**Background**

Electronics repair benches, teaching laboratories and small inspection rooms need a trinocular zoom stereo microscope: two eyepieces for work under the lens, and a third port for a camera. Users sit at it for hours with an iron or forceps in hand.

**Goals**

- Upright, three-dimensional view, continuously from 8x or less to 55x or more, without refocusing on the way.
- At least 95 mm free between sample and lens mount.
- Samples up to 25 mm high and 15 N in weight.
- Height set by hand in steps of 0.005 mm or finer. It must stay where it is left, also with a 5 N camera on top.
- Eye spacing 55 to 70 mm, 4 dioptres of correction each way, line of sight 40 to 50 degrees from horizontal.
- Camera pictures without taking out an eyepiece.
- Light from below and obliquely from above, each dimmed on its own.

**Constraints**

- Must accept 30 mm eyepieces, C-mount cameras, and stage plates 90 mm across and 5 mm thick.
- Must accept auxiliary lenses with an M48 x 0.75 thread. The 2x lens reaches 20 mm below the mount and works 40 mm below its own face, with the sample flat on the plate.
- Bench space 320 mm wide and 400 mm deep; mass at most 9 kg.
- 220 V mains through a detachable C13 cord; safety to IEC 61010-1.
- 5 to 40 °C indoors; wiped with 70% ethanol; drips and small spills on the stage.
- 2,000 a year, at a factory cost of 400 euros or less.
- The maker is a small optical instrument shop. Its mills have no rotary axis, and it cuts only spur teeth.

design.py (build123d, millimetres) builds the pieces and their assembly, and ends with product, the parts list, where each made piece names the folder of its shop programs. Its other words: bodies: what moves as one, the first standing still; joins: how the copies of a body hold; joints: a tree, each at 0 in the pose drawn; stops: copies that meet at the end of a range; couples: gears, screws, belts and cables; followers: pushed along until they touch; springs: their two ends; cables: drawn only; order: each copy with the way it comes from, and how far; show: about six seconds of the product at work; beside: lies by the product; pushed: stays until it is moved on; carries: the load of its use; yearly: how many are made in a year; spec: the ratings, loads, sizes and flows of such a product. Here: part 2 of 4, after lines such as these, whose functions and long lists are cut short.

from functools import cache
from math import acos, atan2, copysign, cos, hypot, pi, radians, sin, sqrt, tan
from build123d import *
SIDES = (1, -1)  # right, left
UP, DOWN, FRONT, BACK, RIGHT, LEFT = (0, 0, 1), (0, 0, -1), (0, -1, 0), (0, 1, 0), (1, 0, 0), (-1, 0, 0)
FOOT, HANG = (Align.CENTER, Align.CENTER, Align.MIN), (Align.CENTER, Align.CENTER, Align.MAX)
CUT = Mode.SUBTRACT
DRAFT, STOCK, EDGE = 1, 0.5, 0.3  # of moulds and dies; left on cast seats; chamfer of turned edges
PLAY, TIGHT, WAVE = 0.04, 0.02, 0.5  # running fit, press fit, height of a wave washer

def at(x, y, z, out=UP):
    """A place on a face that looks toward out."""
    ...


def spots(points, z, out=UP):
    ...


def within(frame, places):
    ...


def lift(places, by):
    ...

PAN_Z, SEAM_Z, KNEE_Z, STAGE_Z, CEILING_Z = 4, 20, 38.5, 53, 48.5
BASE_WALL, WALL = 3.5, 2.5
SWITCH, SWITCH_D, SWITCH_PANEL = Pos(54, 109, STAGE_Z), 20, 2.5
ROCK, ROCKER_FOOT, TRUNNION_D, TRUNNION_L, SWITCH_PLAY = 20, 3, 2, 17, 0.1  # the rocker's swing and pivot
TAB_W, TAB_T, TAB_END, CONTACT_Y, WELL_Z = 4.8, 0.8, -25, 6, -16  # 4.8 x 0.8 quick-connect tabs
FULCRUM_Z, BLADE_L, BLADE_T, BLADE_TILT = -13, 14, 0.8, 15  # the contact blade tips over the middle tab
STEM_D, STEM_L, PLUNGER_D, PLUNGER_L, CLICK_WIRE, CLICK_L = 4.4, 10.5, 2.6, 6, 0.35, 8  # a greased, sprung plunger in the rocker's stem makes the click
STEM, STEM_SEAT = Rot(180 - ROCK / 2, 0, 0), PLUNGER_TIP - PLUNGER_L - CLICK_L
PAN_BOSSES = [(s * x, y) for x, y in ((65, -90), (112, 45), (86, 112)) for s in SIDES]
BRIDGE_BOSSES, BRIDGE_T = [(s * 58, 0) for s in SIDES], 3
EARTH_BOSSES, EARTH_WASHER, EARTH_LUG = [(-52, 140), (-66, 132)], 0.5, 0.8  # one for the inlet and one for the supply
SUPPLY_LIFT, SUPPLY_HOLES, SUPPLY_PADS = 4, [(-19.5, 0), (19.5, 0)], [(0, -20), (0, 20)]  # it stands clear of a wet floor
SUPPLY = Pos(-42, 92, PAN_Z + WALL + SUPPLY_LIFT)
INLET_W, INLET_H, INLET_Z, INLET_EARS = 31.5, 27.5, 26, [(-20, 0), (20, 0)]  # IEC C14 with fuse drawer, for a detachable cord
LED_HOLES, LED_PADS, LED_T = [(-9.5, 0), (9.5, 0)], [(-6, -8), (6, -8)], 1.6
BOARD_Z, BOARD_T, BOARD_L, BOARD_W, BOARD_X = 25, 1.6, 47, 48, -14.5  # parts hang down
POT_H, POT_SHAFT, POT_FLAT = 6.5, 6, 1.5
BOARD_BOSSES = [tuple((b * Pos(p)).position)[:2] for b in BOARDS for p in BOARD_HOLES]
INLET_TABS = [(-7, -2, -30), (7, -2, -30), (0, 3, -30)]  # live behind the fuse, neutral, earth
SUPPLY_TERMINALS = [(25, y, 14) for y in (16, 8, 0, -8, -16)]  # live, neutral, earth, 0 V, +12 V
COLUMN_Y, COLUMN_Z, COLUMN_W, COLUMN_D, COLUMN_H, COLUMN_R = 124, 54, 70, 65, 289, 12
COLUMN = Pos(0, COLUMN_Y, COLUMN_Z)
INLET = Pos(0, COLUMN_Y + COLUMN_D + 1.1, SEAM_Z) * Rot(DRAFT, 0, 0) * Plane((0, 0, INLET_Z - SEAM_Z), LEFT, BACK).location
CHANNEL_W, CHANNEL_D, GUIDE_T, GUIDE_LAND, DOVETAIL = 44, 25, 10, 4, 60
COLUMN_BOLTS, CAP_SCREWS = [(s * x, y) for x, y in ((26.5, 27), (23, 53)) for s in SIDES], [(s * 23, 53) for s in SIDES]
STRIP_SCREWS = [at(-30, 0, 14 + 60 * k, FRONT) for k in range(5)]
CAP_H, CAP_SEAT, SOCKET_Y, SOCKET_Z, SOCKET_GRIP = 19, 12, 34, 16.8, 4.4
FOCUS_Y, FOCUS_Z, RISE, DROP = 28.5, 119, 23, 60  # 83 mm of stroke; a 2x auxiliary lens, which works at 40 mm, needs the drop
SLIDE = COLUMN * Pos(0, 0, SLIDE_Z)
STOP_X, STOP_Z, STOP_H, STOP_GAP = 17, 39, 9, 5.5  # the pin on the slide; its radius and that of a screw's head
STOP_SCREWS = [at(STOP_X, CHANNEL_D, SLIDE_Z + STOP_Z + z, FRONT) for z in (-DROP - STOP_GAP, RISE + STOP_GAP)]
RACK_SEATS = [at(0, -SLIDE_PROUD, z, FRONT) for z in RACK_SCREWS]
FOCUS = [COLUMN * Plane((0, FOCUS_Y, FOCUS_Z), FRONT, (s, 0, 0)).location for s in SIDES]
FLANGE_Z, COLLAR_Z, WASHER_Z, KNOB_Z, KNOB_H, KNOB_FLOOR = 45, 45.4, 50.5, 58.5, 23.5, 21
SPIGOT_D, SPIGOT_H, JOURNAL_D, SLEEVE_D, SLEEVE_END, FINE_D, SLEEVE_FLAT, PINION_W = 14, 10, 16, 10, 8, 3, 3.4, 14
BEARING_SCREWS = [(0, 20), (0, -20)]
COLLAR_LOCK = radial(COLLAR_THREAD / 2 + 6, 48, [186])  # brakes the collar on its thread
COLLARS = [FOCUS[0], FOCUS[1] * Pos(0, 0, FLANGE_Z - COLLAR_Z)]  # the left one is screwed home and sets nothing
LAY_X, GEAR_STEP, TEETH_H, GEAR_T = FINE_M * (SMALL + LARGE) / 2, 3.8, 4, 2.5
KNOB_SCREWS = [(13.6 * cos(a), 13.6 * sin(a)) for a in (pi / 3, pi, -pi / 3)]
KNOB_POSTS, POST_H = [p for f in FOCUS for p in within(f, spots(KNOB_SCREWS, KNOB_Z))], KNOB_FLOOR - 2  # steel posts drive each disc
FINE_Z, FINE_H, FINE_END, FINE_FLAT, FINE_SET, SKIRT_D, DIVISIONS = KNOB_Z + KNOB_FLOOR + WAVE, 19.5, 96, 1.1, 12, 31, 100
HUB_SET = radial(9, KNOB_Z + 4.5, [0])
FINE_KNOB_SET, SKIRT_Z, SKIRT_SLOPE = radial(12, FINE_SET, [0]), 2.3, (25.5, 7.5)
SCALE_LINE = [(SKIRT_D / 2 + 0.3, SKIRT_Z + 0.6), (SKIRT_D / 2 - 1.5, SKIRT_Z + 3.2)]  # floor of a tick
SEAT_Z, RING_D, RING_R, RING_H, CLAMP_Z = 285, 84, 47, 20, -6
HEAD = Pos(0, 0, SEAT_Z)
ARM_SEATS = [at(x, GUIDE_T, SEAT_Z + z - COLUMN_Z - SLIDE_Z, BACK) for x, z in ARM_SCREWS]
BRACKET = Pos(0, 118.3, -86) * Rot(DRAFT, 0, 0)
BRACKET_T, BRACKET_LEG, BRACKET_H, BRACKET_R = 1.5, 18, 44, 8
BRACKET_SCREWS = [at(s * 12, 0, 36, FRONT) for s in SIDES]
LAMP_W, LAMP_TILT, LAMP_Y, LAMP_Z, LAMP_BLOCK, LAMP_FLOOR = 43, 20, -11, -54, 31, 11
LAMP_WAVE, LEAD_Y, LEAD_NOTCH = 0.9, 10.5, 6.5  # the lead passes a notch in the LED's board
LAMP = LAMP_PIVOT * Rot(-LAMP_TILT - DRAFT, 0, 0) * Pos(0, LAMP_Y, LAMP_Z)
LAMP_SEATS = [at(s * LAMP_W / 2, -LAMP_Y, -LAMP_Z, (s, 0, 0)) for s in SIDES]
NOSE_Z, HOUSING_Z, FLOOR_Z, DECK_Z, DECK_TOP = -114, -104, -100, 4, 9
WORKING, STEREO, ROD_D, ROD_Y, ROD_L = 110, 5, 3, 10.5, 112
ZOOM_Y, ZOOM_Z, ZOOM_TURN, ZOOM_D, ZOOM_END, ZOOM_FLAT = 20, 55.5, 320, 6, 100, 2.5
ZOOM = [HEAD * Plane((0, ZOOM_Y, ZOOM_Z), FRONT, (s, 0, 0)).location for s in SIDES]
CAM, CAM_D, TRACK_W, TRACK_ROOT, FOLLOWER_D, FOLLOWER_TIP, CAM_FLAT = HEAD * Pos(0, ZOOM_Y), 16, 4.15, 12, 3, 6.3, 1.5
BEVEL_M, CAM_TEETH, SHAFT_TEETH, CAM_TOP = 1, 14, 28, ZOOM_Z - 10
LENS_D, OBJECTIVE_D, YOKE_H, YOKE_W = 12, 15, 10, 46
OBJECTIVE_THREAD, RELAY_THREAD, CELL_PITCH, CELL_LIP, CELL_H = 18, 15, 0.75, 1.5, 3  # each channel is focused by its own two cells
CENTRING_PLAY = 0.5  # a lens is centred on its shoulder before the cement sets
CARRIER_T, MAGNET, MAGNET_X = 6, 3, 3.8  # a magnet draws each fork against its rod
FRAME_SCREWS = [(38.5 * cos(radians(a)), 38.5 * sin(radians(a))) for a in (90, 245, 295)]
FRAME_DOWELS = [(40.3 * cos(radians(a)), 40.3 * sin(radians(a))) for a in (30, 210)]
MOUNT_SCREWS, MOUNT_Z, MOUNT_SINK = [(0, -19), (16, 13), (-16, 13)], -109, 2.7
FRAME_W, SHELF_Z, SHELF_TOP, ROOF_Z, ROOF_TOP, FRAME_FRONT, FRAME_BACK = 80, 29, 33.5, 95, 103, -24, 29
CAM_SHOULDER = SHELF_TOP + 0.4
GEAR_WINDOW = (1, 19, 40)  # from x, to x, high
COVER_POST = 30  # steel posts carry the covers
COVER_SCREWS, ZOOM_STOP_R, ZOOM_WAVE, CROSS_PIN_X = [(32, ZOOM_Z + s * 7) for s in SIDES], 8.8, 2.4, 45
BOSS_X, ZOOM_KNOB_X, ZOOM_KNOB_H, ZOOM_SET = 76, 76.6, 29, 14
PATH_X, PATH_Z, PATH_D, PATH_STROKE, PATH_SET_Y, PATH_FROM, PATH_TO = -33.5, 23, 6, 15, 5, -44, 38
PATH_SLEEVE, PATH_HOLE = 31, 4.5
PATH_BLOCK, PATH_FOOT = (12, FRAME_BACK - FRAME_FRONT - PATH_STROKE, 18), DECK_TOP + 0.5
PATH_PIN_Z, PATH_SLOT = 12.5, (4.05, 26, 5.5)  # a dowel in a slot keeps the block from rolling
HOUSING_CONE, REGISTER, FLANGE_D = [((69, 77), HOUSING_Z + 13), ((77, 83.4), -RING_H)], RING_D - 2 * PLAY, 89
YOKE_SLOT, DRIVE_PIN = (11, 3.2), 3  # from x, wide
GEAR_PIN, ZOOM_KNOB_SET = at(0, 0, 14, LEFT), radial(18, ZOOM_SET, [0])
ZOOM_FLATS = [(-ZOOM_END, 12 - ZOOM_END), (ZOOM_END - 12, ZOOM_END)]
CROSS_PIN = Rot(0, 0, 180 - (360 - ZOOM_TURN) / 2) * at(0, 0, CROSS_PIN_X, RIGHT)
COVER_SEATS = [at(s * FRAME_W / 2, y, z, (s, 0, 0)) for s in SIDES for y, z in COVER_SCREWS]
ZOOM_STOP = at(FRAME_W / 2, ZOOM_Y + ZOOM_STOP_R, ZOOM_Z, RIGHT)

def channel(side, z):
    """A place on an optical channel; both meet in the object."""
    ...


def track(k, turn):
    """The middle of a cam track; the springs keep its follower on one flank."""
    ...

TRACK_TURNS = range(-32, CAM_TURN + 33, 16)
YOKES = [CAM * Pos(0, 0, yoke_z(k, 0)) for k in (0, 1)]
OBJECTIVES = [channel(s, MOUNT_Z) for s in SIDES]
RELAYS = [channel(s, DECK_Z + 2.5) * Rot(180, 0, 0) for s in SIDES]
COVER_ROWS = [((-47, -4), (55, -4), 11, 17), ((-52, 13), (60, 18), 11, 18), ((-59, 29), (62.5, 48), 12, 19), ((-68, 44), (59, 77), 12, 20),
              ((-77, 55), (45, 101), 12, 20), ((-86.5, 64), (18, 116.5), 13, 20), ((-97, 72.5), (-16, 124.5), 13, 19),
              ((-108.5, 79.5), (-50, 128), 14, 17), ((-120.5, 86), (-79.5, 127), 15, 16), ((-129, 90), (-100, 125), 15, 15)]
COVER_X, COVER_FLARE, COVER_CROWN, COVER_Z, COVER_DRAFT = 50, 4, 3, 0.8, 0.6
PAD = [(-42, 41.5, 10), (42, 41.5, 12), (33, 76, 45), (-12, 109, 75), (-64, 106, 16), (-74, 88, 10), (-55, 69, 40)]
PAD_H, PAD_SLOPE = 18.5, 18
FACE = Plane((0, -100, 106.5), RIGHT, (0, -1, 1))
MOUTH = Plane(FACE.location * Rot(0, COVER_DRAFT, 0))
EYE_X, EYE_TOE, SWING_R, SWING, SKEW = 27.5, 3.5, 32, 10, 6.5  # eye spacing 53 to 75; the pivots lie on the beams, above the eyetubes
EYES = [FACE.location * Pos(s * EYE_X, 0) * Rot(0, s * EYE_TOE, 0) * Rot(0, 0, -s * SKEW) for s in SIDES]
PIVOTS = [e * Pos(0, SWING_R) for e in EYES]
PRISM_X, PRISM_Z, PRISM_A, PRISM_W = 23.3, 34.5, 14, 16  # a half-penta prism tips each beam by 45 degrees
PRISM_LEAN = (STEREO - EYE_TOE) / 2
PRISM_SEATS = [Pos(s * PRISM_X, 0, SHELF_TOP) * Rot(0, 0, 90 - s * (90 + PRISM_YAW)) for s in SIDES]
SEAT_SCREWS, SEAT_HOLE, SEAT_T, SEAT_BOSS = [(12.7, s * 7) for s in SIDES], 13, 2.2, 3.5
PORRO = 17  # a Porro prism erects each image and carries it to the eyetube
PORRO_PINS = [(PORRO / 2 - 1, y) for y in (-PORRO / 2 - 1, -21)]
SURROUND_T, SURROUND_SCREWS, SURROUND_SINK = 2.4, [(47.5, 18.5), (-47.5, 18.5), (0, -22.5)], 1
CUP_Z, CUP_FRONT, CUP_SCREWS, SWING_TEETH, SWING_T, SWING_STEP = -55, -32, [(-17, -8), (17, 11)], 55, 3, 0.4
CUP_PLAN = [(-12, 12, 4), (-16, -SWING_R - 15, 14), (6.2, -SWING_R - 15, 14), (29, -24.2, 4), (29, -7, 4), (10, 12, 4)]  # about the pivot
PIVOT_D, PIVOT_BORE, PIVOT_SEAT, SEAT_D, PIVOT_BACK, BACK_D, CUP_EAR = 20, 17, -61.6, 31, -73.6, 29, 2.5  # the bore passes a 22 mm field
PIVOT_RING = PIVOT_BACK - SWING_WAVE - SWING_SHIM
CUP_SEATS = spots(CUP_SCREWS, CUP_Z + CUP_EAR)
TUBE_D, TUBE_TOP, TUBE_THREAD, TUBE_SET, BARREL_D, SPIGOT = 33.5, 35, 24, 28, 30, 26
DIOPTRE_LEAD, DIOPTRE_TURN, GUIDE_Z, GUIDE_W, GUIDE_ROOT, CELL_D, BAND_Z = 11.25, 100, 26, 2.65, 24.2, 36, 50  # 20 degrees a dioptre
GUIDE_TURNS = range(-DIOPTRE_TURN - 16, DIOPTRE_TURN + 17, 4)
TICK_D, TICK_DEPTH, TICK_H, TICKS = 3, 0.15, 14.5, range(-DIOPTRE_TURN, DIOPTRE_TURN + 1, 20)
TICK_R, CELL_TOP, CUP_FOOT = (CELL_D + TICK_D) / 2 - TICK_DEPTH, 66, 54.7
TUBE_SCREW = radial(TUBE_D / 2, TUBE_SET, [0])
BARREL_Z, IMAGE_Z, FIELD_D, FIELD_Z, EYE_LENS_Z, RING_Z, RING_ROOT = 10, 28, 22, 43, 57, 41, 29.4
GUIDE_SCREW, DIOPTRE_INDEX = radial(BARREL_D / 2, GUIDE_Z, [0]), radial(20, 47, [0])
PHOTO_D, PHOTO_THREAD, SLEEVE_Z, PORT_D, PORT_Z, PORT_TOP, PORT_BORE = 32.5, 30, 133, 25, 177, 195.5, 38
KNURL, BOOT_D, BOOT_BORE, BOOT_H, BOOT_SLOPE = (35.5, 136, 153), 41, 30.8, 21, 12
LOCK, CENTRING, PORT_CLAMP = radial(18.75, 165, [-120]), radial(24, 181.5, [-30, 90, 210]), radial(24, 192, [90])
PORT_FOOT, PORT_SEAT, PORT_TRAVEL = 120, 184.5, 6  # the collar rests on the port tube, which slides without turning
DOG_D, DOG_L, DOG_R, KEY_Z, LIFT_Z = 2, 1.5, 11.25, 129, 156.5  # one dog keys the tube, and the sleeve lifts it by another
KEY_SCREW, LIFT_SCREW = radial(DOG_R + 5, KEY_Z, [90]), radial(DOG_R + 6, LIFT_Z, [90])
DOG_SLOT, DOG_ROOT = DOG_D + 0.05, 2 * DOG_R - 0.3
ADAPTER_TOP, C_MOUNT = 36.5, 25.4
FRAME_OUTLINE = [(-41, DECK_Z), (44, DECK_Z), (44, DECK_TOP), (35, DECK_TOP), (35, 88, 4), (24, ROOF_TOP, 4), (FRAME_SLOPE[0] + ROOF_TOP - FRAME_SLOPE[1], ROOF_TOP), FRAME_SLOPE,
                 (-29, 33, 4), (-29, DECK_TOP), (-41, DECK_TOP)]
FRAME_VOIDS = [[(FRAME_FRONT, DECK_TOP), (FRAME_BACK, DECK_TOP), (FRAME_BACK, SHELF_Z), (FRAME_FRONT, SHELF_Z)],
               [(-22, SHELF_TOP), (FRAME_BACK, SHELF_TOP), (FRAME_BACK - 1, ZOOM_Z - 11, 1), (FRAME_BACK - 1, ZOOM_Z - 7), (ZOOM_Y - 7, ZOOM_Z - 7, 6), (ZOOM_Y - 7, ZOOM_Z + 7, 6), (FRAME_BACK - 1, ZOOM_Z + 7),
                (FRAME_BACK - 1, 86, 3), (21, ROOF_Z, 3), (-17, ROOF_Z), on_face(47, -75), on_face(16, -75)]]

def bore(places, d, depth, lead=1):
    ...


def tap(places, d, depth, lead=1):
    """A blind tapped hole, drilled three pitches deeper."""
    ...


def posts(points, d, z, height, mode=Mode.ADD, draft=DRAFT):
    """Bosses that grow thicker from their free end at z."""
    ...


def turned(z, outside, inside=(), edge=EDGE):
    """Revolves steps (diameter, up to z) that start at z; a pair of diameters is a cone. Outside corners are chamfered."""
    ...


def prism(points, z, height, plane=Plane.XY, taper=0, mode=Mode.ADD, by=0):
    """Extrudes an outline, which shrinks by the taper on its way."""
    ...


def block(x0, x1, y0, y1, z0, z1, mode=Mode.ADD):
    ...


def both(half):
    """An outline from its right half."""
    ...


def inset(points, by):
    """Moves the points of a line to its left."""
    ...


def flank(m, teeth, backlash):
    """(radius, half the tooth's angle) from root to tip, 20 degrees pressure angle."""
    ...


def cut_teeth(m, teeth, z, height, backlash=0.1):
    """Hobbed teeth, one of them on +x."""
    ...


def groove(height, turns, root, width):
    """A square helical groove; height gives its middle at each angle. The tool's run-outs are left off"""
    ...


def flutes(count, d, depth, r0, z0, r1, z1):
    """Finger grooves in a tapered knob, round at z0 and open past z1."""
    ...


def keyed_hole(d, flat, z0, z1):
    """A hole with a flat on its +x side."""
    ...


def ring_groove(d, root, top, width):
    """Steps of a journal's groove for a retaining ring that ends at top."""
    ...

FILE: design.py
def make_coarse_knob():
    with BuildPart() as knob:
        turned(0, [((55, 51.5), KNOB_H)], [((50, 47), POST_H), (FINE_D + 0.2, KNOB_FLOOR), (32, KNOB_H)], 0)
        fillet(knob.edges().filter_by(GeomType.CIRCLE).group_by(Axis.Z)[-1].sort_by(SortBy.RADIUS)[-1], 1.5)
        with Locations((0, 0, POST_H)):
            Cylinder(22.5, 1.6, align=FOOT, mode=CUT)
        posts([(0, 0)], 36, POST_H, 2, draft=20)
        flutes(12, 10, 1, 27, 9, 25.75, KNOB_H)
        posts(KNOB_SCREWS, 8.4, POST_H - 3, 3.5)
        posts([(LAY_X, 0)], 5.5, 4 * GEAR_STEP + 0.1, 5)
        posts(KNOB_SCREWS, 5.25, POST_H, -3, CUT, 0.6)  # sockets for the posts
        bore(spots(KNOB_SCREWS, KNOB_FLOOR), 2.7, 3, 0)
        bore([at(LAY_X, 0, 4 * GEAR_STEP, DOWN)], FINE_D + 0.1, 4.3)
        bore([at(0, 0, KNOB_FLOOR)], FINE_D + 0.2, 3)
        block(17, 21, -0.3, 0.3, KNOB_H - 0.3, KNOB_H, CUT)  # index
    return knob.part


def knob_room(d, hub_d, z, top):
    """Cores a knob out round its hub; a rib is left for the M2.5 set screw."""
    with BuildSketch(Plane.XY.offset(z)) as room:
        Circle(d / 2)
        Circle(hub_d / 2, mode=CUT)
        Rectangle(d, 5, align=(Align.MIN, Align.CENTER), mode=CUT)
    extrude(room.sketch, top - z, taper=DRAFT, mode=CUT)


@cache
def fine_knob_moulding():
    with BuildPart() as knob:
        turned(0, [(7, SKIRT_Z), (SKIRT_D, SKIRT_Z + 1.2), ((SKIRT_D, SKIRT_SLOPE[0]), SKIRT_SLOPE[1]), ((SKIRT_SLOPE[0], 23), FINE_H)], edge=0)
        fillet(knob.edges().sort_by(Axis.Z)[-1], 1.2)
        flutes(14, 3, 0.6, 12.3, 12, 11.5, FINE_H)
        knob_room(20, 7.2, SKIRT_Z, FINE_H - WALL)
        posts([(0, 0)], FINE_D - 0.6, FINE_H - WALL, WALL - FINE_H, CUT, 0.6)
    return knob.part


def make_fine_knob(moulding=fine_knob_moulding):
    with BuildPart() as knob:
        add(moulding())
        bore([at(0, 0, 0, DOWN)], FINE_D, FINE_END - FINE_Z + 0.4)
        bore(FINE_KNOB_SET, 2.5, 11.5)
    return knob.part


@cache
def scale_knob_moulding():
    with BuildPart() as knob:
        add(fine_knob_moulding())
        (r0, z0), (r1, z1) = SCALE_LINE
        vee = lambda r, z: Face(Wire.make_polygon([(r, 0, z), (r, 0.4, z + 0.7), (r, -0.4, z + 0.7)]))
        with PolarLocations(0, DIVISIONS):
            add(Solid.extrude(vee(r0, z0), (r1 - r0, 0, z1 - z0)), mode=CUT)
    return knob.part


def make_scale_knob():
    return make_fine_knob(scale_knob_moulding)


# ======== Zoom, inside

def housing_room():
    with BuildPart() as room:
        turned(FLOOR_Z, [((64, 70), FLOOR_Z + 8), ((70, 76.5), DECK_Z + STOCK)], edge=0)
        posts(FRAME_SCREWS, 6, DECK_Z + STOCK, FLOOR_Z - DECK_Z - STOCK, CUT)
    return room.part


@cache
def housing_casting():
    with BuildPart() as casting:
        turned(HOUSING_Z - STOCK, [*HOUSING_CONE, ((83.4, RING_D + 0.6), -RING_H + 1), ((RING_D + 0.6, RING_D + 1.2), -STOCK), ((89.6, 89.9), DECK_Z + STOCK)], edge=0)
        add(housing_room(), mode=CUT)
    return casting.part


def rod_places(z):
    return [channel(s, z) * Pos(0, y) for s in SIDES for y in (ROD_Y, -ROD_Y)]


def make_lower_housing():
    with BuildPart() as housing:
        turned(HOUSING_Z - STOCK, [*HOUSING_CONE, ((83.4, REGISTER), -RING_H + 1.3), (REGISTER, CLAMP_Z - 3), (RING_D - 2, CLAMP_Z + 3), (REGISTER, 0), (FLANGE_D, DECK_Z)], edge=0)
        block(-40, 40, -40, 40, HOUSING_Z - 1, HOUSING_Z, CUT)
        add(housing_room(), mode=CUT)
        tap(spots(FRAME_SCREWS, DECK_Z), 3, 8)
        bore(spots(FRAME_DOWELS, DECK_Z), 2 - TIGHT, 4.5)
        bore([channel(s, FLOOR_Z) for s in SIDES], OBJECTIVE_D, 6)
        bore(rod_places(FLOOR_Z), ROD_D, 6)
        bore([at(0, ZOOM_Y, FLOOR_Z)], 6, 6)
        bore(spots(MOUNT_SCREWS, FLOOR_Z), 2.5, 6)
    return housing.part


def mount_blank():
    with BuildPart() as blank:
        turned(NOSE_Z, [(51, -111), (56, -108.5), (54, HOUSING_Z)], [(48, MOUNT_Z - 1.3), (48.4, MOUNT_Z), (0, HOUSING_Z)])  # M48 x 0.75 for auxiliary lenses
    return blank.part


def make_objective_mount():
    with BuildPart() as mount:
        add(mount_blank())
        bore(OBJECTIVES, OBJECTIVE_THREAD, 1.5, 7)
        bore(spots(MOUNT_SCREWS, MOUNT_Z, DOWN), 4.8, MOUNT_SINK, 0)
        bore(spots(MOUNT_SCREWS, HOUSING_Z), 2.9, 6)
    return mount.part


def lens_cell(thread, d):
    """A threaded ring with a shoulder, and two holes for a pin key."""
    with BuildPart() as cell:
        turned(-CELL_LIP, [(thread, CELL_H)], [(d - 1, 0), (d + CENTRING_PLAY, CELL_H)], 0.15)
        bore(spots([(s * (thread + d - 1.6) / 4, 0) for s in SIDES], -CELL_LIP, DOWN), 1, 1)
    return cell.part


def make_objective_cell():
    return lens_cell(OBJECTIVE_THREAD, OBJECTIVE_D)


def make_relay_cell():
    return lens_cell(RELAY_THREAD, LENS_D)


def make_guide_rod():
    return disc(ROD_D - PLAY, ROD_L, edge=EDGE)


@cache
def carrier_casting():
    with BuildPart() as casting:
        with BuildSketch():
            Circle(8)
            with Locations((0, -1)):
                Rectangle(6.4, 24)
            with Locations((0, ROD_Y)):
                Circle(3.6)  # seat of the spring
            with Locations((MAGNET_X, -ROD_Y)):
                Circle(2.6)
            with Locations((0, -ROD_Y - 2)):
                SlotOverall(7.2, ROD_D + 0.1, rotation=90, mode=CUT)
        extrude(amount=CARRIER_T / 2, both=True)
        with Locations((0, ROD_Y), at(0, ROD_Y, 0, DOWN)):
            Cone(2.95, 2.75, 6, align=FOOT)
        with Locations(at(0, ROD_Y + 2, 0, BACK)):
            Cylinder(DRIVE_PIN / 2, 6, align=FOOT)
        posts([(0, 0)], LENS_D + CENTRING_PLAY, -1.5, 4.5, CUT)
        bore([at(0, 0, CARRIER_T / 2)], LENS_D - 1.6, CARRIER_T)
        posts([(MAGNET_X, -ROD_Y)], MAGNET + 0.05, 0, CARRIER_T / 2, CUT)
    return casting.part


def make_lens_carrier():
    with BuildPart() as carrier:
        add(carrier_casting())
        bore([at(0, ROD_Y, 6)], ROD_D, 12)
    return carrier.part


@cache
def yoke_casting():
    with BuildPart() as casting:
        with BuildSketch() as plan:
            Circle(10.6)
            with Locations((0, -3.6)):
                Rectangle(YOKE_W, 4)
            with Locations((0, -11)):
                Rectangle(6.5, 7)
            Circle(CAM_D / 2 - 0.4, mode=CUT)
        for s in SIDES:
            extrude(plan.sketch, s * YOKE_H / 2, taper=1.5)
    return casting.part


def make_yoke():
    with BuildPart() as yoke:
        add(yoke_casting())
        bore([at(0, 0, YOKE_H / 2)], CAM_D, YOKE_H)
        bore([at(0, -15, 0, FRONT)], FOLLOWER_D - TIGHT, 9)
        with BuildSketch(Plane.XZ.offset(1)):
            with Locations(*[(s * (YOKE_SLOT[0] + 10), 0) for s in SIDES]):
                SlotCenterToCenter(20, YOKE_SLOT[1])
        extrude(amount=6, mode=CUT)
    return yoke.part


def cam_blank():
    with BuildPart() as blank:
        turned(HOUSING_Z + 0.3, [(6 - PLAY, FLOOR_Z + 0.05), (CAM_D - PLAY, DECK_Z - 0.4), (8 - PLAY, CAM_SHOULDER), (5 - PLAY, CAM_TOP)])
    return blank.part


def make_zoom_cam():
    with BuildPart() as cam:
        add(cam_blank())
        for k in (0, 1):  # cut on the lathe as short threads of changing lead
            groove(lambda t: track(k, t + 90), [t - 90 for t in TRACK_TURNS], TRACK_ROOT, TRACK_W)
        block(CAM_FLAT, 3, -3, 3, CAM_SHOULDER, CAM_TOP, CUT)
    return cam.part


def bevel_gear(teeth, mate, hub_d, hub_end, hole, flat):
    """Moulded straight bevel teeth, apex at the origin, hub toward +z; the shop cuts no bevels"""
    cone, length, toe = atan2(teeth, mate), BEVEL_M * hypot(teeth, mate) / 2, 0.74
    spread = length * tan(cone)
    side = flank(BEVEL_M, teeth / cos(cone), 0.16)
    heel = lambda q, a=0: Vector(q * cos(cone) * cos(a / cos(cone)), q * cos(cone) * sin(a / cos(cone)), length / cos(cone) - q * sin(cone))
    root = heel(side[0][0])
    with BuildPart() as gear:
        rim = [(q, -a) for q, a in [(side[0][0] - 0.4, side[0][1]), *side]]
        rim = [heel(q) + Vector(0, q * a) for q, a in rim + [(q, -a) for q, a in rim[::-1]]]
        tooth = Solid.make_loft([Wire.make_polygon([p * f for p in rim]) for f in (1, toe)], ruled=True)
        deep = heel(spread - 2 * BEVEL_M)
        with BuildSketch(Plane.XZ):
            Polygon((0, deep.Z * toe), (deep.X * toe, deep.Z * toe), (root.X * toe * 1.003, root.Z * toe - 0.03), (root.X * 1.003, root.Z + 0.03), (deep.X, deep.Z + 0.05),
                    (hub_d / 2, deep.Z + 0.05), (hub_d / 2 - 0.2, hub_end), (0, hub_end), align=None)
        revolve()
        with PolarLocations(0, teeth, 180 / teeth * (teeth < mate)):
            add(tooth)
        keyed_hole(hole, flat, 0, hub_end)
    return gear.part


def make_cam_gear():
    return bevel_gear(CAM_TEETH, SHAFT_TEETH, 10, ZOOM_Z - CAM_SHOULDER, 5, CAM_FLAT + 0.03)


def shaft_gear_moulding():
    return bevel_gear(SHAFT_TEETH, CAM_TEETH, 13, GEAR_WINDOW[1], ZOOM_D + 0.1, 4)


def make_shaft_gear():
    with BuildPart() as gear:
        add(shaft_gear_moulding())
        bore([GEAR_PIN], 2, 7, 7)
    return gear.part


def make_zoom_shaft():
    with BuildPart() as shaft:
        Cylinder((ZOOM_D - PLAY) / 2, 2 * ZOOM_END)
        for z0, z1 in ZOOM_FLATS:
            block(ZOOM_FLAT, 4, -3, 3, z0, z1, CUT)
        bore([CROSS_PIN, GEAR_PIN], 2 - TIGHT, 4, 4)
    return shaft.part


@cache
def zoom_knob_moulding():
    with BuildPart() as knob:
        turned(0, [((38.4, 38), 10), ((38, 36), ZOOM_KNOB_H)], [((34.8, 33.6), 4), (0, ZOOM_KNOB_H)], 0)
        fillet(knob.edges().sort_by(Axis.Z)[-1], 1.2)
        flutes(16, 5, 0.9, 18.9, 12, 18, ZOOM_KNOB_H)
        knob_room(33, 11, 4, ZOOM_KNOB_H - WALL)
        posts([(0, 0)], ZOOM_D - 0.7, ZOOM_KNOB_H - WALL, WALL - ZOOM_KNOB_H, CUT, 0.6)
    return knob.part


def make_zoom_knob():
    with BuildPart() as knob:
        add(zoom_knob_moulding())
        bore([at(0, 0, 0, DOWN)], ZOOM_D, ZOOM_END - ZOOM_KNOB_X + 1)
        bore(ZOOM_KNOB_SET, 2.5, 16, 2)
    return knob.part


def make_head_frame():
    """Extruded and machined where a larger maker would die-cast it"""
    with BuildPart() as frame:
        prism(FRAME_OUTLINE, -FRAME_W / 2, FRAME_W, Plane.YZ)
        for void in FRAME_VOIDS:
            prism(void, -FRAME_W / 2, FRAME_W, Plane.YZ, mode=CUT)
        x0, x1, high = GEAR_WINDOW
        prism([(x, ZOOM_Z + z * high / 2, 3.5) for x, z in ((x0, -1), (x1, -1), (x1, 1), (x0, 1))], -40, 28, Plane.XZ, mode=CUT)
        bore([at(FRAME_W / 2, ZOOM_Y, ZOOM_Z, RIGHT)], ZOOM_D, FRAME_W)
        bore([at(-FRAME_W / 2, ZOOM_Y, ZOOM_Z, LEFT)], ZOOM_D + 0.1, 16)
        bore([ZOOM_STOP], 4 - TIGHT, 7)
        tap(COVER_SEATS, 3, 10)
        bore(spots(FRAME_SCREWS, DECK_TOP), 3.4, 6)
        bore(spots(FRAME_DOWELS, DECK_TOP), 2 + TIGHT, 6)
        bore(RELAYS, RELAY_THREAD, 4, 4)
        bore(RELAYS, SEAT_HOLE, SHELF_TOP - DECK_Z)
        for seat in PRISM_SEATS:
            bore(within(seat, spots(SEAT_SCREWS, 0)), 3, SHELF_TOP - SHELF_Z)
            bore(within(seat, spots(SEAT_SCREWS, DECK_TOP - SHELF_TOP)), 3.4, 6)  # the tap's way
        bore(rod_places(DECK_TOP), ROD_D, 6)
        bore([at(0, ZOOM_Y, SHELF_TOP)], 8, SHELF_TOP)
        bore([at(0, 0, SHELF_TOP)], 14, SHELF_TOP - SHELF_Z)
        bore([at(0, 0, ROOF_TOP)], PHOTO_THREAD, ROOF_TOP - ROOF_Z + 1)
        bore([at(PATH_X, 35, PATH_Z, BACK)], PATH_D, 65)
        bore([at(PATH_X, 35, PATH_PIN_Z, BACK)], 4 - TIGHT, 7)
        bore([p * at(0, 0, PIVOT_SEAT) for p in PIVOTS], SEAT_D, 0, 3)
        bore([p * at(0, 0, PIVOT_SEAT) for p in PIVOTS], PIVOT_D, PIVOT_SEAT - PIVOT_BACK + 1)
        bore([p * at(0, 0, PIVOT_BACK) for p in PIVOTS], BACK_D, 3, 0)
    return frame.part


def make_prism_seat():
    """The pocket squares the prism and gives it its lean; the seat floats on its screws until the image is level."""
    with BuildPart() as seat:
        prism([(-10, -10.5, 2), (16.5, -10.5, 3), (16.5, 10.5, 3), (-10, 10.5, 2)], 0, SEAT_T, taper=2 * DRAFT)
        posts(SEAT_SCREWS, 6.2, SEAT_BOSS, -2, draft=2)
        with BuildSketch(Pos(0, 0, PRISM_Z - SHELF_TOP) * Rot(0, PRISM_LEAN, 0)) as pocket:
            Rectangle(PRISM_W + 0.1, PRISM_A + 0.9)
        extrude(pocket.sketch, 2, taper=-2 * DRAFT, mode=CUT)
        posts([(-0.8, 0)], SEAT_HOLE, 0, SEAT_T, CUT, 2)
        posts(SEAT_SCREWS, 3.5, 0, SEAT_BOSS, CUT, 2)
    return seat.part


def make_path_block():
    with BuildPart() as part:
        (w, length, high), (slot, reach, deep) = PATH_BLOCK, PATH_SLOT
        block(-w / 2, w / 2, FRAME_FRONT, FRAME_FRONT + length, PATH_FOOT, PATH_FOOT + high)
        with BuildSketch(Plane((0, FRAME_FRONT + length, PATH_FOOT))):
            SlotOverall(2 * reach + slot, slot, rotation=90)
        extrude(amount=deep, mode=CUT)
        bore([at(0, FRAME_FRONT, PATH_Z, FRONT)], PATH_D, length)
        bore([at(-w / 2, PATH_SET_Y, PATH_Z, LEFT)], 3, 4)
    return part.part


def make_path_rod():
    with BuildPart() as rod:
        Cylinder((PATH_D - PLAY) / 2, PATH_TO - PATH_FROM, align=HANG)
        tap([at(0, 0, 0)], 3, 10)
    return rod.part


# ======== Covers

def cover_section(front, back, r_front, r_back, wall):
    """Half a section between two points of the side view."""
    plane, length = Plane((0, *front), RIGHT, (0, front[1] - back[1], back[0] - front[0])), hypot(back[0] - front[0], back[1] - front[1])
    w0, w1 = (COVER_X - wall + z * tan(radians(COVER_FLARE)) for z in (front[1], back[1]))
    crown = tan(radians(COVER_CROWN))
    with BuildSketch(plane) as section:
        Polygon((0, 0), (w0, w0 * crown), (w1, length - w1 * crown), (0, length), align=None)
        fillet(section.vertices().sort_by_distance((w0, 0))[0], r_front - wall)
        fillet(section.vertices().sort_by_distance((w1, length))[0], r_back - wall)
    return section.sketch


@cache
def cover_body(wall):
    """The right cover's outside, or the room in it."""
    fronts, backs, r_front, r_back = (list(column) for column in zip(*COVER_ROWS))
    with BuildPart() as body:
        prism(PAD, PAD_H - wall, -PAD_H - 6, Plane(Pos(COVER_X, 0) * Rot(0, COVER_FLARE, 0) * Plane.YZ.location), -PAD_SLOPE, by=0.7 * wall)
        fillet(body.faces().sort_by(Axis.X)[-1].edges(), 7 - wall)
        loft([cover_section(*row, wall) for row in zip(inset(fronts, -wall), inset(backs, wall), r_front, r_back)])
        fillet(body.edges(Select.NEW), 5 + wall)
        with Locations(at(46, ZOOM_Y, ZOOM_Z, RIGHT)):
            Cone(26.5 - wall, 20 - wall, BOSS_X - 46 - wall, align=FOOT)
        split(bisect_by=Plane(Pos(0, 0, COVER_Z + wall * 0.9) * Rot(0, -COVER_DRAFT, 0)))
        split(bisect_by=MOUTH.offset(wall and 0.5), keep=Keep.BOTTOM)
    return body.part


def cover_openings():
    with BuildPart() as openings:
        Cylinder(FLANGE_D / 2 + 0.3, DECK_Z + 1, align=FOOT)
        with Locations((0, 0, ROOF_TOP + 5)):
            Cylinder(BOOT_D / 2 + 0.2, 25, align=FOOT)
    return openings.part


def lug(outline, x):
    """A rib behind the mouth, from x out to the wall; its outline is given up the mouth and out of it."""
    with BuildPart() as rib:
        prism(outline, x, 65 - x, Plane(FACE.origin, FACE.y_dir, RIGHT), taper=-COVER_DRAFT)
        split(bisect_by=MOUTH, keep=Keep.BOTTOM)
    return rib.part


@cache
def cover_moulding(side):
    with BuildPart() as inside:
        add(lug([(15.5, -7), (26, -7), (26, 1), (15.5, 1)], 44))
        if side > 0:
            add(lug([(-24, -6), (-20.3, -6), (-20.3, 1), (-26, 1)], -3.5))
            add(lug([(-30, -6), (-22, -6), (-22, 1), (-30, 1)], 0))
        for y, z in COVER_SCREWS:
            with Locations(at(FRAME_W / 2 + COVER_POST - 2, y, z, RIGHT)):
                Cone(4.6, 4.75, 8, align=FOOT)
    with BuildPart() as cover:
        add(cover_body(0))
        add(cover_body(WALL).cut(inside.part), mode=CUT)
        if side > 0:
            add(inside.part.split(Plane.YZ, Keep.BOTTOM))
        add(cover_openings(), mode=CUT)
        bore([at(BOSS_X, ZOOM_Y, ZOOM_Z, RIGHT)], ZOOM_D + 1, 4)
        bore([at(FRAME_W / 2 + COVER_POST, y, z, RIGHT) for y, z in COVER_SCREWS], 6.4, 2, 0)  # sockets for the posts
        with Locations(*[at(FRAME_W / 2 + COVER_POST, y, z, RIGHT) for y, z in COVER_SCREWS]):
            Cone(1.75, 1.65, BOSS_X - FRAME_W / 2 - COVER_POST, align=FOOT, mode=CUT)
        bore([at(72.5, ZOOM_Y - 25, ZOOM_Z, RIGHT)], 1.6, 0.6, 2)  # index of the zoom scale
    return cover.part if side > 0 else cover.part.mirror(Plane.YZ)


def make_cover(side):
    with BuildPart() as cover:
        add(cover_moulding(side))
        bore(within(FACE.location, spots([p for p in SURROUND_SCREWS if (p[0] >= 0) == (side > 0)], 0)), 1.7, 5.5)
        if side < 0:
            bore([at(PATH_X, 62, PATH_Z, BACK)], PATH_HOLE, 8)
    return cover.part


def swung(side, angle):
    """Where an eyetube passes the surround when it is swung."""
    place = PIVOTS[side < 0] * Rot(0, 0, angle) * Pos(0, -SWING_R, 1)
    return Vector(tuple(FACE.to_local_coords(place.position))[:2])


def under_surround():
    """All that lies behind the mouths of both covers."""
    with BuildPart() as room:
        prism(both([(100, -50), (100, -100 * tan(radians(COVER_DRAFT))), (0, 0)]), -60, 120, Plane.XZ)
    return room.part

def make_surround():
    with BuildPart() as surround:
        (y0, z0), (y1, z1), r_front, r_back = COVER_ROWS[-2]
        by = 2 / sqrt(2)
        half = FACE.to_local_coords(cover_section((y0 + by, z0 + by), (y1 - by, z1 - by), r_front, r_back, 2))
        with BuildSketch(Plane.XY.offset(-1)):
            add(half)
            mirror(about=Plane.YZ)
        extrude(amount=SURROUND_T + 1, taper=3 * DRAFT)
        fillet(surround.edges().group_by(Axis.Z)[-1], 0.8)
        add(under_surround(), mode=CUT)
        with BuildSketch(Plane.XY.offset(-2)):
            for s in SIDES:
                a, b = (swung(s, way * (SWING - 0.7)) - Vector(0, 0.2) for way in SIDES)
                SlotCenterPoint((a + b) / 2, a, TUBE_D + 1.2)
        extrude(amount=6, mode=CUT)
        bore(spots(SURROUND_SCREWS, SURROUND_T), 4.5, SURROUND_SINK)
        bore(spots(SURROUND_SCREWS, SURROUND_T), 2.4, 4)
    return surround.part


# ======== Eyetubes and eyepieces

def swing_gear_blank():
    with BuildPart() as blank:
        turned(PIVOT_RING - 1.7, [*ring_groove(PIVOT_D, 19.3, PIVOT_RING, 0.6), (PIVOT_D - PLAY, PIVOT_SEAT - 0.9), (PIVOT_D - 0.7, PIVOT_SEAT),
                                  (SEAT_D - 1, CUP_Z - SWING_T), (SWING_TEETH + 2, CUP_Z - SWING_STEP), (SWING_TEETH - 3, CUP_Z)], [(PIVOT_BORE, CUP_Z)])  # the undercut lets the shoulder seat
    return blank.part


def make_swing_gear():
    with BuildPart() as gear:
        add(swing_gear_blank())
        cut_teeth(1, SWING_TEETH, CUP_Z - SWING_T, SWING_T, 0)  # the toe of the axes gives the backlash
        bore(CUP_SEATS, 2.5, CUP_EAR + SWING_T)
        bore(spots(PORRO_PINS, CUP_Z), 2 - TIGHT, CUP_Z - PIVOT_SEAT)
    return gear.part


def cup_room(wall):
    with BuildPart() as room:
        prism(CUP_PLAN, CUP_Z, CUP_FRONT - CUP_Z - 2 * wall, taper=DRAFT, by=wall)
        fillet(room.edges().group_by(Axis.Z)[-1], 0.5)
    return room.part


@cache
def cup_casting():
    """It floats on its screws until the eyepiece is centred on the image."""
    with BuildPart() as casting:
        add(cup_room(0))
        with BuildSketch(Plane.XY.offset(CUP_Z)):
            a, b = map(Vector, CUP_SCREWS)
            SlotCenterPoint((a + b) / 2, a, 7)
        extrude(amount=CUP_EAR, taper=DRAFT)
        bore(CUP_SEATS, 3.3, CUP_EAR)
        add(cup_room(2), mode=CUT)
        posts([(0, -SWING_R)], TUBE_THREAD - 2.5, CUP_FRONT, -5, CUT, 2)
    return casting.part


def make_prism_cup():
    with BuildPart() as cup:
        add(cup_casting())
        bore([at(0, -SWING_R, CUP_FRONT)], TUBE_THREAD, 4)
    return cup.part


def make_eyetube():
    with BuildPart() as tube:
        turned(CUP_FRONT - 4.8, [(TUBE_THREAD, CUP_FRONT - 1.3), (TUBE_THREAD - 1, CUP_FRONT), (TUBE_D, -10), (41, -8.5), (TUBE_D, TUBE_TOP)],
               [(20, CUP_FRONT + 6), (BARREL_D + PLAY, TUBE_TOP)])  # 30 F8 eyepiece socket, once anodised
        bore(TUBE_SCREW, 2, 3)
    return tube.part


def make_eyepiece_barrel():
    with BuildPart() as barrel:
        turned(BARREL_Z, [(BARREL_D - PLAY, TUBE_TOP), (40, 50), ((40, 38.2), 51.5)], [(SPIGOT, 36.5), (32, 46.6), (CELL_D + 0.4, 51.5)])  # 30 mm eyepiece seat
        bore(GUIDE_SCREW, 2.5, 3)
        bore(DIOPTRE_INDEX, 1, 0.4)
    return barrel.part


def cell_blank():
    with BuildPart() as blank:
        turned(20, [(SPIGOT - PLAY, 40), (32 - 2 * PLAY, RING_Z), (RING_ROOT, RING_Z + 1.6), (32 - 2 * PLAY, BAND_Z), (CELL_D, 58), (CELL_D - 1.5, 59.3), (CELL_D, CELL_TOP)],
               [(22.7, IMAGE_Z - 0.3), (FIELD_D, IMAGE_Z + 0.3), (22.7, 32), (24, FIELD_Z), (25, EYE_LENS_Z), (27, 62), ((27, 34), CELL_TOP)], 0.2)  # the narrow land is the field stop
    return blank.part


def make_dioptre_cell():
    with BuildPart() as cell:
        add(cell_blank())
        groove(lambda t: GUIDE_Z + DIOPTRE_LEAD * t / 360, GUIDE_TURNS, GUIDE_ROOT, GUIDE_W)
        bore([Rot(0, 0, a) * at(TICK_R, 0, CELL_TOP) for a in TICKS], TICK_D, TICK_H)
    return cell.part


def make_eyecup():
    with BuildPart() as cup:
        turned(CUP_FOOT, [((40.6, 40), 71)], [(CELL_D - 1, CELL_TOP), (33, 67.5), ((35, 37), 71)], 0)
        fillet(cup.edges().group_by(Axis.Z)[-1], 0.6)
    return cup.part


# ======== Camera port

def make_photo_tube():
    with BuildPart() as tube:
        turned(ROOF_Z, [(PHOTO_THREAD, ROOF_TOP - 2), (PHOTO_THREAD - 1.4, ROOF_TOP), (PHOTO_D, SLEEVE_Z), (PHOTO_THREAD - 1.4, SLEEVE_Z + 2), (PHOTO_THREAD, SLEEVE_Z + 16)], [(PORT_D, SLEEVE_Z + 16)])
        bore(KEY_SCREW, 3, 5)
    return tube.part


def make_boot():
    with BuildPart() as boot:
        turned(0, [(BOOT_D, BOOT_H + 6)], [(BOOT_BORE, BOOT_H + 6)], 0)
        split(bisect_by=Plane(Pos(0, 0, BOOT_H) * Rot(-BOOT_SLOPE, 0, 0)), keep=Keep.BOTTOM)
    return boot.part


def make_focus_sleeve():
    with BuildPart() as sleeve:
        d, low, high = KNURL  # the knurl is pressed in, and drawn plain
        turned(SLEEVE_Z, [(34.5, low - 1.5), (33.3, low), (d, high), (34.5, 159), (33.3, 160), (37.5, 171)],
               [(PHOTO_THREAD, SLEEVE_Z + 16), (PHOTO_THREAD + 0.5, SLEEVE_Z + 18.5), (PORT_D, 171)])
        bore(LOCK, 3, 8)
        bore(LIFT_SCREW, 3, 6)
    return sleeve.part


def port_blank():
    with BuildPart() as blank:  # the centring screws draw the collar down on the cone
        turned(PORT_FOOT, [(PORT_D - PLAY, LIFT_Z - DOG_SLOT / 2), (DOG_ROOT, LIFT_Z + DOG_SLOT / 2), (PORT_D - PLAY, PORT_Z + 0.5), ((32, 36), PORT_SEAT - 1), (36, PORT_SEAT)], [(20, PORT_SEAT)], 0.15)
    return blank.part


def make_port_tube():
    with BuildPart() as tube:
        add(port_blank())
        with BuildSketch(Plane((0, DOG_ROOT / 2, KEY_Z - PORT_TRAVEL / 2), UP, BACK)):
            SlotCenterToCenter(PORT_TRAVEL, DOG_SLOT)
        extrude(amount=2, mode=CUT)
    return tube.part


def make_port_collar():
    with BuildPart() as collar:
        turned(PORT_Z, [(48, PORT_TOP)], [(PORT_BORE, PORT_SEAT), (23, PORT_SEAT + 2.5), (PORT_BORE, PORT_TOP)])
        bore(CENTRING + PORT_CLAMP, 3, 6)
    return collar.part


def make_dust_cap():
    with BuildPart() as cap:
        turned(-8, [((PORT_BORE - 0.4, PORT_BORE - 0.2), 0), (48.6, WALL)], [((PORT_BORE - 4.4, PORT_BORE - 4.8), 0), (0, WALL)], 0)
        fillet(cap.edges().sort_by(Axis.Z)[-1], 0.6)
    return cap.part


def make_camera_adapter():
    with BuildPart() as adapter:
        shoulder = ADAPTER_TOP - 4  # C-mount male, 25.4 x 0.794
        turned(0, [(PORT_BORE - PLAY, 8), (44.5, 15), (30, shoulder), (C_MOUNT - 1.1, shoulder + 1.3), (C_MOUNT, ADAPTER_TOP)], [(21, ADAPTER_TOP)])
    return adapter.part


# ======== Bought parts

def disc(d, height, hole=0, edge=0):
    with BuildPart() as part:
        turned(0, [(d, height)], [(hole, height)], edge)
    return part.part


def foot():
    with BuildPart() as part:
        turned(-PAN_Z, [((16.8, 20), 0)], edge=0)
    return part.part


def lens(d, height, bulge=0.8):
    """A lens's envelope; its true curves are left off"""
    with BuildPart() as part:
        with BuildSketch(Plane.XZ):
            with BuildLine():
                rim = Polyline((0, height + bulge), (0, 0), (d / 2 - 0.02, 0), (d / 2 - 0.02, height))
                TangentArc(rim @ 0, rim @ 1, tangent=(1, 0))
            make_face()
        revolve()
    return part.part


def clip_ring(hole, d, height, gap):
    """Lugs, teeth and turns are left off"""
    with BuildPart() as ring:
        add(disc(d, height, hole))
        block(0, d, -gap / 2, gap / 2, 0, height, CUT)
    return ring.part


@cache
def standard(name):
    """Screws, pins and washers by their standard's name."""
    kind, size, *_ = name.split()
    d, length = (float(v) for v in (size.lstrip("M") + "x0").split("x")[:2])
    if kind == "ISO7089":
        return disc(*{2.5: (6, 0.5, 2.7), 3: (7, 0.5, 3.2), 6: (12, 1.6, 6.4)}[d])
    with BuildPart() as part:
        if kind in ("ISO2338", "ISO8734"):
            turned(0, [(d, length)], edge=d / 10)
            return part.part
        turned(-length, [(DOG_D, DOG_L - length) if kind == "ISO4028" else ((0.77 * d, d), 0.12 * d - length), (d, 0)], edge=0)
        top = {"ISO4762": d, "ISO7380": 0.55 * d, "TAPPING": 0.83 * d}.get(kind, 0)
        if top:
            Cylinder({2: 3.8, 2.5: 4.5, 3: 5.5, 4: 7, 5: 8.5}[d] / 2 if kind == "ISO4762" else 0.95 * d, top, align=FOOT)
            fillet(part.edges().sort_by(Axis.Z)[-1], top * (0.1 if kind == "ISO4762" else 0.7))
        with BuildSketch(Plane.XY.offset(top)):
            RegularPolygon(d * (0.4 if kind == "ISO4762" else 0.25), 6, major_radius=False)
        extrude(amount=-d / 2, mode=CUT)
    return part.part


def standoff(d, across, length):
    """A hexagon post with a stud at its foot and a tapped hole at its top."""
    with BuildPart() as post:
        with BuildSketch():
            RegularPolygon(across / 2, 6, major_radius=False)
        extrude(amount=length)
        Cylinder(d / 2, 2 * d, align=HANG)
        bore([at(0, 0, length)], d, 7)
    return post.part


def thumbscrew(d, length, head_d, head_h, neck=0):
    with BuildPart() as screw:
        turned(-length, [(d, 0), *[(6, neck)] * bool(neck), (head_d, neck + head_h)])
        with Locations((0, 0, neck)), PolarLocations(head_d / 2 + 0.1, 20):
            Cylinder(0.35, head_h, align=FOOT, mode=CUT)
    return screw.part


def led_module():
    with BuildPart() as led:
        add(disc(26, LED_T))
        add(lens(11, 3, 3))
        bore(spots(LED_HOLES, LED_T), 2.8, LED_T)
        bore(spots([(0, -LEAD_Y - 0.5)], LED_T), LEAD_NOTCH, LED_T)
    return led.part


def switch_body():
    """Its two brass terminals are one with it"""
    with BuildPart() as body:
        turned(-18, [(SWITCH_D - 0.2, -6.5), ((SWITCH_D - 0.2, SWITCH_D + 1), -SWITCH_PANEL), (SWITCH_D - 0.2, 0), ((23, 18), 2.2)], [(0, -6), (15.4, 2.2)], 0)
        Cylinder((TRUNNION_D + SWITCH_PLAY) / 2, TRUNNION_L + SWITCH_PLAY, rotation=(0, 90, 0), mode=CUT)
        ridge = ROCKER_FOOT * tan(radians(ROCK / 2))
        prism([(-8, -7), (8, -7), (8, -ROCKER_FOOT), (ridge, -ROCKER_FOOT), (-8, -ROCKER_FOOT - (8 + ridge) * tan(radians(ROCK)))], -4, 8, Plane.YZ)  # stops the rocker both ways
        Box(TAB_W + 0.4, BLADE_L + 0.4, -WELL_Z, align=HANG, mode=CUT)
        rest = FULCRUM_Z - CONTACT_Y * tan(radians(BLADE_TILT)) - TAB_T / 2 / cos(radians(BLADE_TILT))
        for y, foot, top in ((-CONTACT_Y, WELL_Z, rest), (0, TAB_END, FULCRUM_Z), (CONTACT_Y, TAB_END, rest)):  # dead rest, fulcrum, fixed contact
            block(-TAB_W / 2, TAB_W / 2, y - TAB_T / 2, y + TAB_T / 2, foot, top)
            with Locations(at(0, y, top, RIGHT)):
                Cylinder(TAB_T / 2, TAB_W)
    return body.part


def switch_rocker():
    with BuildPart() as rocker:
        Sphere(7.6)
        prism([(-8, -ROCKER_FOOT), (8, -ROCKER_FOOT), (8, 2.2), (0, 3.6), (-8, 7)], -8, 16, Plane.YZ, mode=Mode.INTERSECT)
        Cylinder(TRUNNION_D / 2, TRUNNION_L, rotation=(0, 90, 0))
        with Locations(STEM):
            Cylinder(STEM_D / 2, STEM_L, align=FOOT)
        bore([STEM * Pos(0, 0, STEM_L)], PLUNGER_D + SWITCH_PLAY, STEM_L - STEM_SEAT)
    return rocker.part


def switch_plunger():
    with BuildPart() as plunger:
        with Locations((0, 0, PLUNGER_L - PLUNGER_D / 2)):
            Cylinder(PLUNGER_D / 2, PLUNGER_L - PLUNGER_D / 2, align=HANG)
            Sphere(PLUNGER_D / 2)
    return plunger.part


def contact_blade():
    """A groove seats it on the fulcrum; its silver tip is left off"""
    with BuildPart() as blade:
        Box(TAB_W, BLADE_L, BLADE_T, align=FOOT)
        Cylinder(TAB_T / 2, TAB_W, rotation=(0, 90, 0), mode=CUT)
    return blade.part


def mains_inlet():
    with BuildPart() as inlet:
        prism(both([(24, -15, 4), (24, 15, 4)]), 0, 2.5)
        block(-15.5, 15.5, -13.5, 13.5, -22, 0)
        prism(both([(12, -4), (12, 7), (7, 12)]), -14, 17, mode=CUT)
        block(-12, 12, -12, -7, 2.5, 3.5)
        for x, y, z in INLET_TABS:
            block(x - 1, x + 1, y + 2, y + 6, -14, -1)
            block(x - 2.4, x + 2.4, y - 0.4, y + 0.4, z, -22)
        bore(spots(INLET_EARS, 2.5), 3.4, 3)
    return inlet.part


def power_supply():
    with BuildPart() as supply:
        block(-31, 19, -25.5, 25.5, 0, 28)
        block(19, 31, -25.5, 25.5, 0, 12)
        posts([p[:2] for p in SUPPLY_TERMINALS], 5.5, 14, -2)
        bore(spots(SUPPLY_HOLES, 0, DOWN), 3, 5)
    return supply.part


def pot_body():
    with BuildPart() as body:
        block(-6.5, 5.5, -4.9, 4.9, 0, POT_H)
        bore([at(0, 0, POT_H)], POT_SHAFT + 0.1, 4)
    return body.part


def pot_shaft():
    with BuildPart() as shaft:
        turned(POT_H - 4, [(POT_SHAFT, POT_H + 5)], edge=0)
        block(POT_FLAT, 4, -4, 4, POT_H + 1, POT_H + 5, CUT)
    return shaft.part


def lamp_socket():
    with BuildPart() as socket:
        turned(-13, [(6.5, -8), (8, 0), (10, 2)], [(0, -7), (5.6, 2)], 0)
    return socket.part


def socket_nut():
    with BuildPart() as nut:
        with BuildSketch():
            RegularPolygon(6.5, 6, major_radius=False)
            Circle(4, mode=CUT)
        extrude(amount=4)
    return nut.part


def lamp_plug():
    with BuildPart() as plug:
        turned(-7, [(5.5, 2), (8, 14)], edge=0.6)
        with Locations(at(0, 0, 9.5, FRONT)):
            Cone(3.5, 2.4, 13, align=FOOT)
    return plug.part


def grommet(hole, wall, head, lead):
    """Its inner lip is left off"""
    with BuildPart() as part:
        turned(-wall, [(hole + 0.3, 0), (head, 2.5)], [(lead, 2.5)], 0.5)
    return part.part


def glass(outline, width):
    """A prism's envelope; its bevels are left off"""
    with BuildPart() as part:
        prism(outline, -width / 2, width, Plane.YZ)
    return part.part


def half_penta():
    """Only its entry face, which reflects nothing, lies on the seat; the back is silvered."""
    a, t = PRISM_A, tan(pi / 8)
    return glass([(-a / 2, 0), (a / 2, 0), (a / 2 + a * t, a), (a / sqrt(2), a / 2 + a / sqrt(2))], PRISM_W)


def porro_prism():
    """Two small right-angle prisms cemented to a large one, which lies on its ground side."""
    with BuildPart() as part:
        h = PORRO / 2
        prism([(h, h), (h, -SWING_R - h), (3 * h, h - SWING_R), (3 * h, -h)], 0, PORRO)
        prism([(-h, 0), (h, 0), (h, PORRO)], -h, PORRO, Plane.XZ)
        prism([(h, 0), (h, PORRO), (-h, PORRO)], SWING_R - h, PORRO, Plane.XZ)
    return part.part


BRIDGE, CAP, PATH = Pos(0, 0, SEAM_Z - BRIDGE_T), COLUMN * Pos(0, 0, COLUMN_H), HEAD * Pos(PATH_X, 0)
LEDS = [Pos(0, 0, SEAM_Z), LAMP * Pos(0, 0, LAMP_FLOOR) * Rot(180, 0, 0)]
OCULARS = [HEAD * e * Rot(0, 0, a) for e, a in zip(EYES, (SKEW - 20, 200 - SKEW))]
CAM_GEAR = CAM * Pos(0, 0, ZOOM_Z) * Rot(180, 0, 0)
FASTENERS = {
    "Column bolt": ("ISO4762 M5x16", within(COLUMN, spots(COLUMN_BOLTS, CEILING_Z - COLUMN_Z, DOWN))),
    "Pan screw": ("ISO7380 M3x25", spots(PAN_BOSSES, PAN_Z, DOWN)),
    "Bridge screw": ("ISO4762 M3x10", within(BRIDGE, spots(BRIDGE_BOSSES, 0, DOWN))),
    "Earth screw": ("ISO4762 M4x8", spots(EARTH_BOSSES, SEAM_Z - EARTH_WASHER - EARTH_LUG, DOWN)),
    "LED screw": ("ISO4762 M2.5x5", [p for led in LEDS for p in within(led, spots(LED_HOLES, LED_T))]),
    "Inlet screw": ("ISO7380 M3x6", within(INLET, spots(INLET_EARS, 2.5))),
    "Supply screw": ("ISO7380 M3x10", within(SUPPLY, spots(SUPPLY_HOLES, -WALL - SUPPLY_LIFT, DOWN))),
    "Board screw": ("TAPPING 2.9x9.5", spots(BOARD_BOSSES, BOARD_Z + BOARD_T)),
    "Strip screw": ("ISO4762 M4x12", lift(within(COLUMN, STRIP_SCREWS), -4.4)),
    "Stop screw": ("ISO4762 M4x14", lift(within(COLUMN, STOP_SCREWS), STOP_H)),
    "Cap screw": ("ISO7380 M4x20", within(CAP, spots(CAP_SCREWS, CAP_SEAT))),
    "Rack screw": ("ISO4762 M3x12", lift(within(SLIDE, RACK_SEATS), -3.4)),
    "Arm screw": ("ISO4762 M4x10", lift(within(SLIDE, ARM_SEATS), -5.5)),
    "Stop pin": ("ISO2338 4x14", [SLIDE * at(STOP_X, CHANNEL_D - STOP_H - 0.5, STOP_Z, FRONT)]),
    "Bracket screw": ("ISO4762 M3x6", lift(within(HEAD * BRACKET, BRACKET_SCREWS), BRACKET_T)),
    "Lamp screw": ("ISO7380 M4x8", lift(within(LAMP, LAMP_SEATS), LAMP_WAVE + BRACKET_T)),
    "Bearing screw": ("ISO4762 M4x12", [p for f in FOCUS for p in within(f, spots(BEARING_SCREWS, FLANGE_Z - 4.5))]),
    "Bearing lock": ("ISO4026 M4x16", [COLUMN * at(30, FOCUS_Y - SPIGOT_D / 2 - 16, FOCUS_Z, FRONT)]),
    "Collar lock": ("ISO4026 M3x6 nylon tip", [c * COLLAR_LOCK[0] for c in COLLARS]),
    "Lay pin": ("ISO2338 3x24", [FOCUS[0] * Pos(LAY_X, 0, KNOB_Z - 5.2)]),
    "Hub screw": ("ISO4026 M3x6", lift(within(FOCUS[1], HUB_SET), SLEEVE_FLAT - 3)),
    "Knob screw": ("ISO4762 M2.5x6", lift(KNOB_POSTS, KNOB_FLOOR)),
    "Fine screw": ("ISO4026 M2.5x8", [f * at(FINE_FLAT + 8, 0, FINE_Z + FINE_SET, RIGHT) for f in FOCUS]),
    "Follower": ("ISO2338 3x8", [y * at(0, -FOLLOWER_TIP, 0, FRONT) for y in YOKES]),
    "Frame screw": ("ISO4762 M3x12", within(HEAD, spots(FRAME_SCREWS, DECK_TOP))),
    "Frame dowel": ("ISO2338 2x8", within(HEAD, spots(FRAME_DOWELS, 0.3))),
    "Mount screw": ("ISO4762 M2.5x6", within(HEAD, spots(MOUNT_SCREWS, MOUNT_Z + MOUNT_SINK, DOWN))),
    "Seat screw": ("ISO4762 M3x8", [p for seat in PRISM_SEATS for p in within(HEAD * seat, spots(SEAT_SCREWS, SEAT_BOSS))]),
    "Gear pin": ("ISO2338 2x12", [ZOOM[0] * GEAR_PIN * Pos(0, 0, -6)]),
    "Thrust washer": ("ISO7089 M6", lift(ZOOM[:1], FRAME_W / 2 + ZOOM_WAVE)),
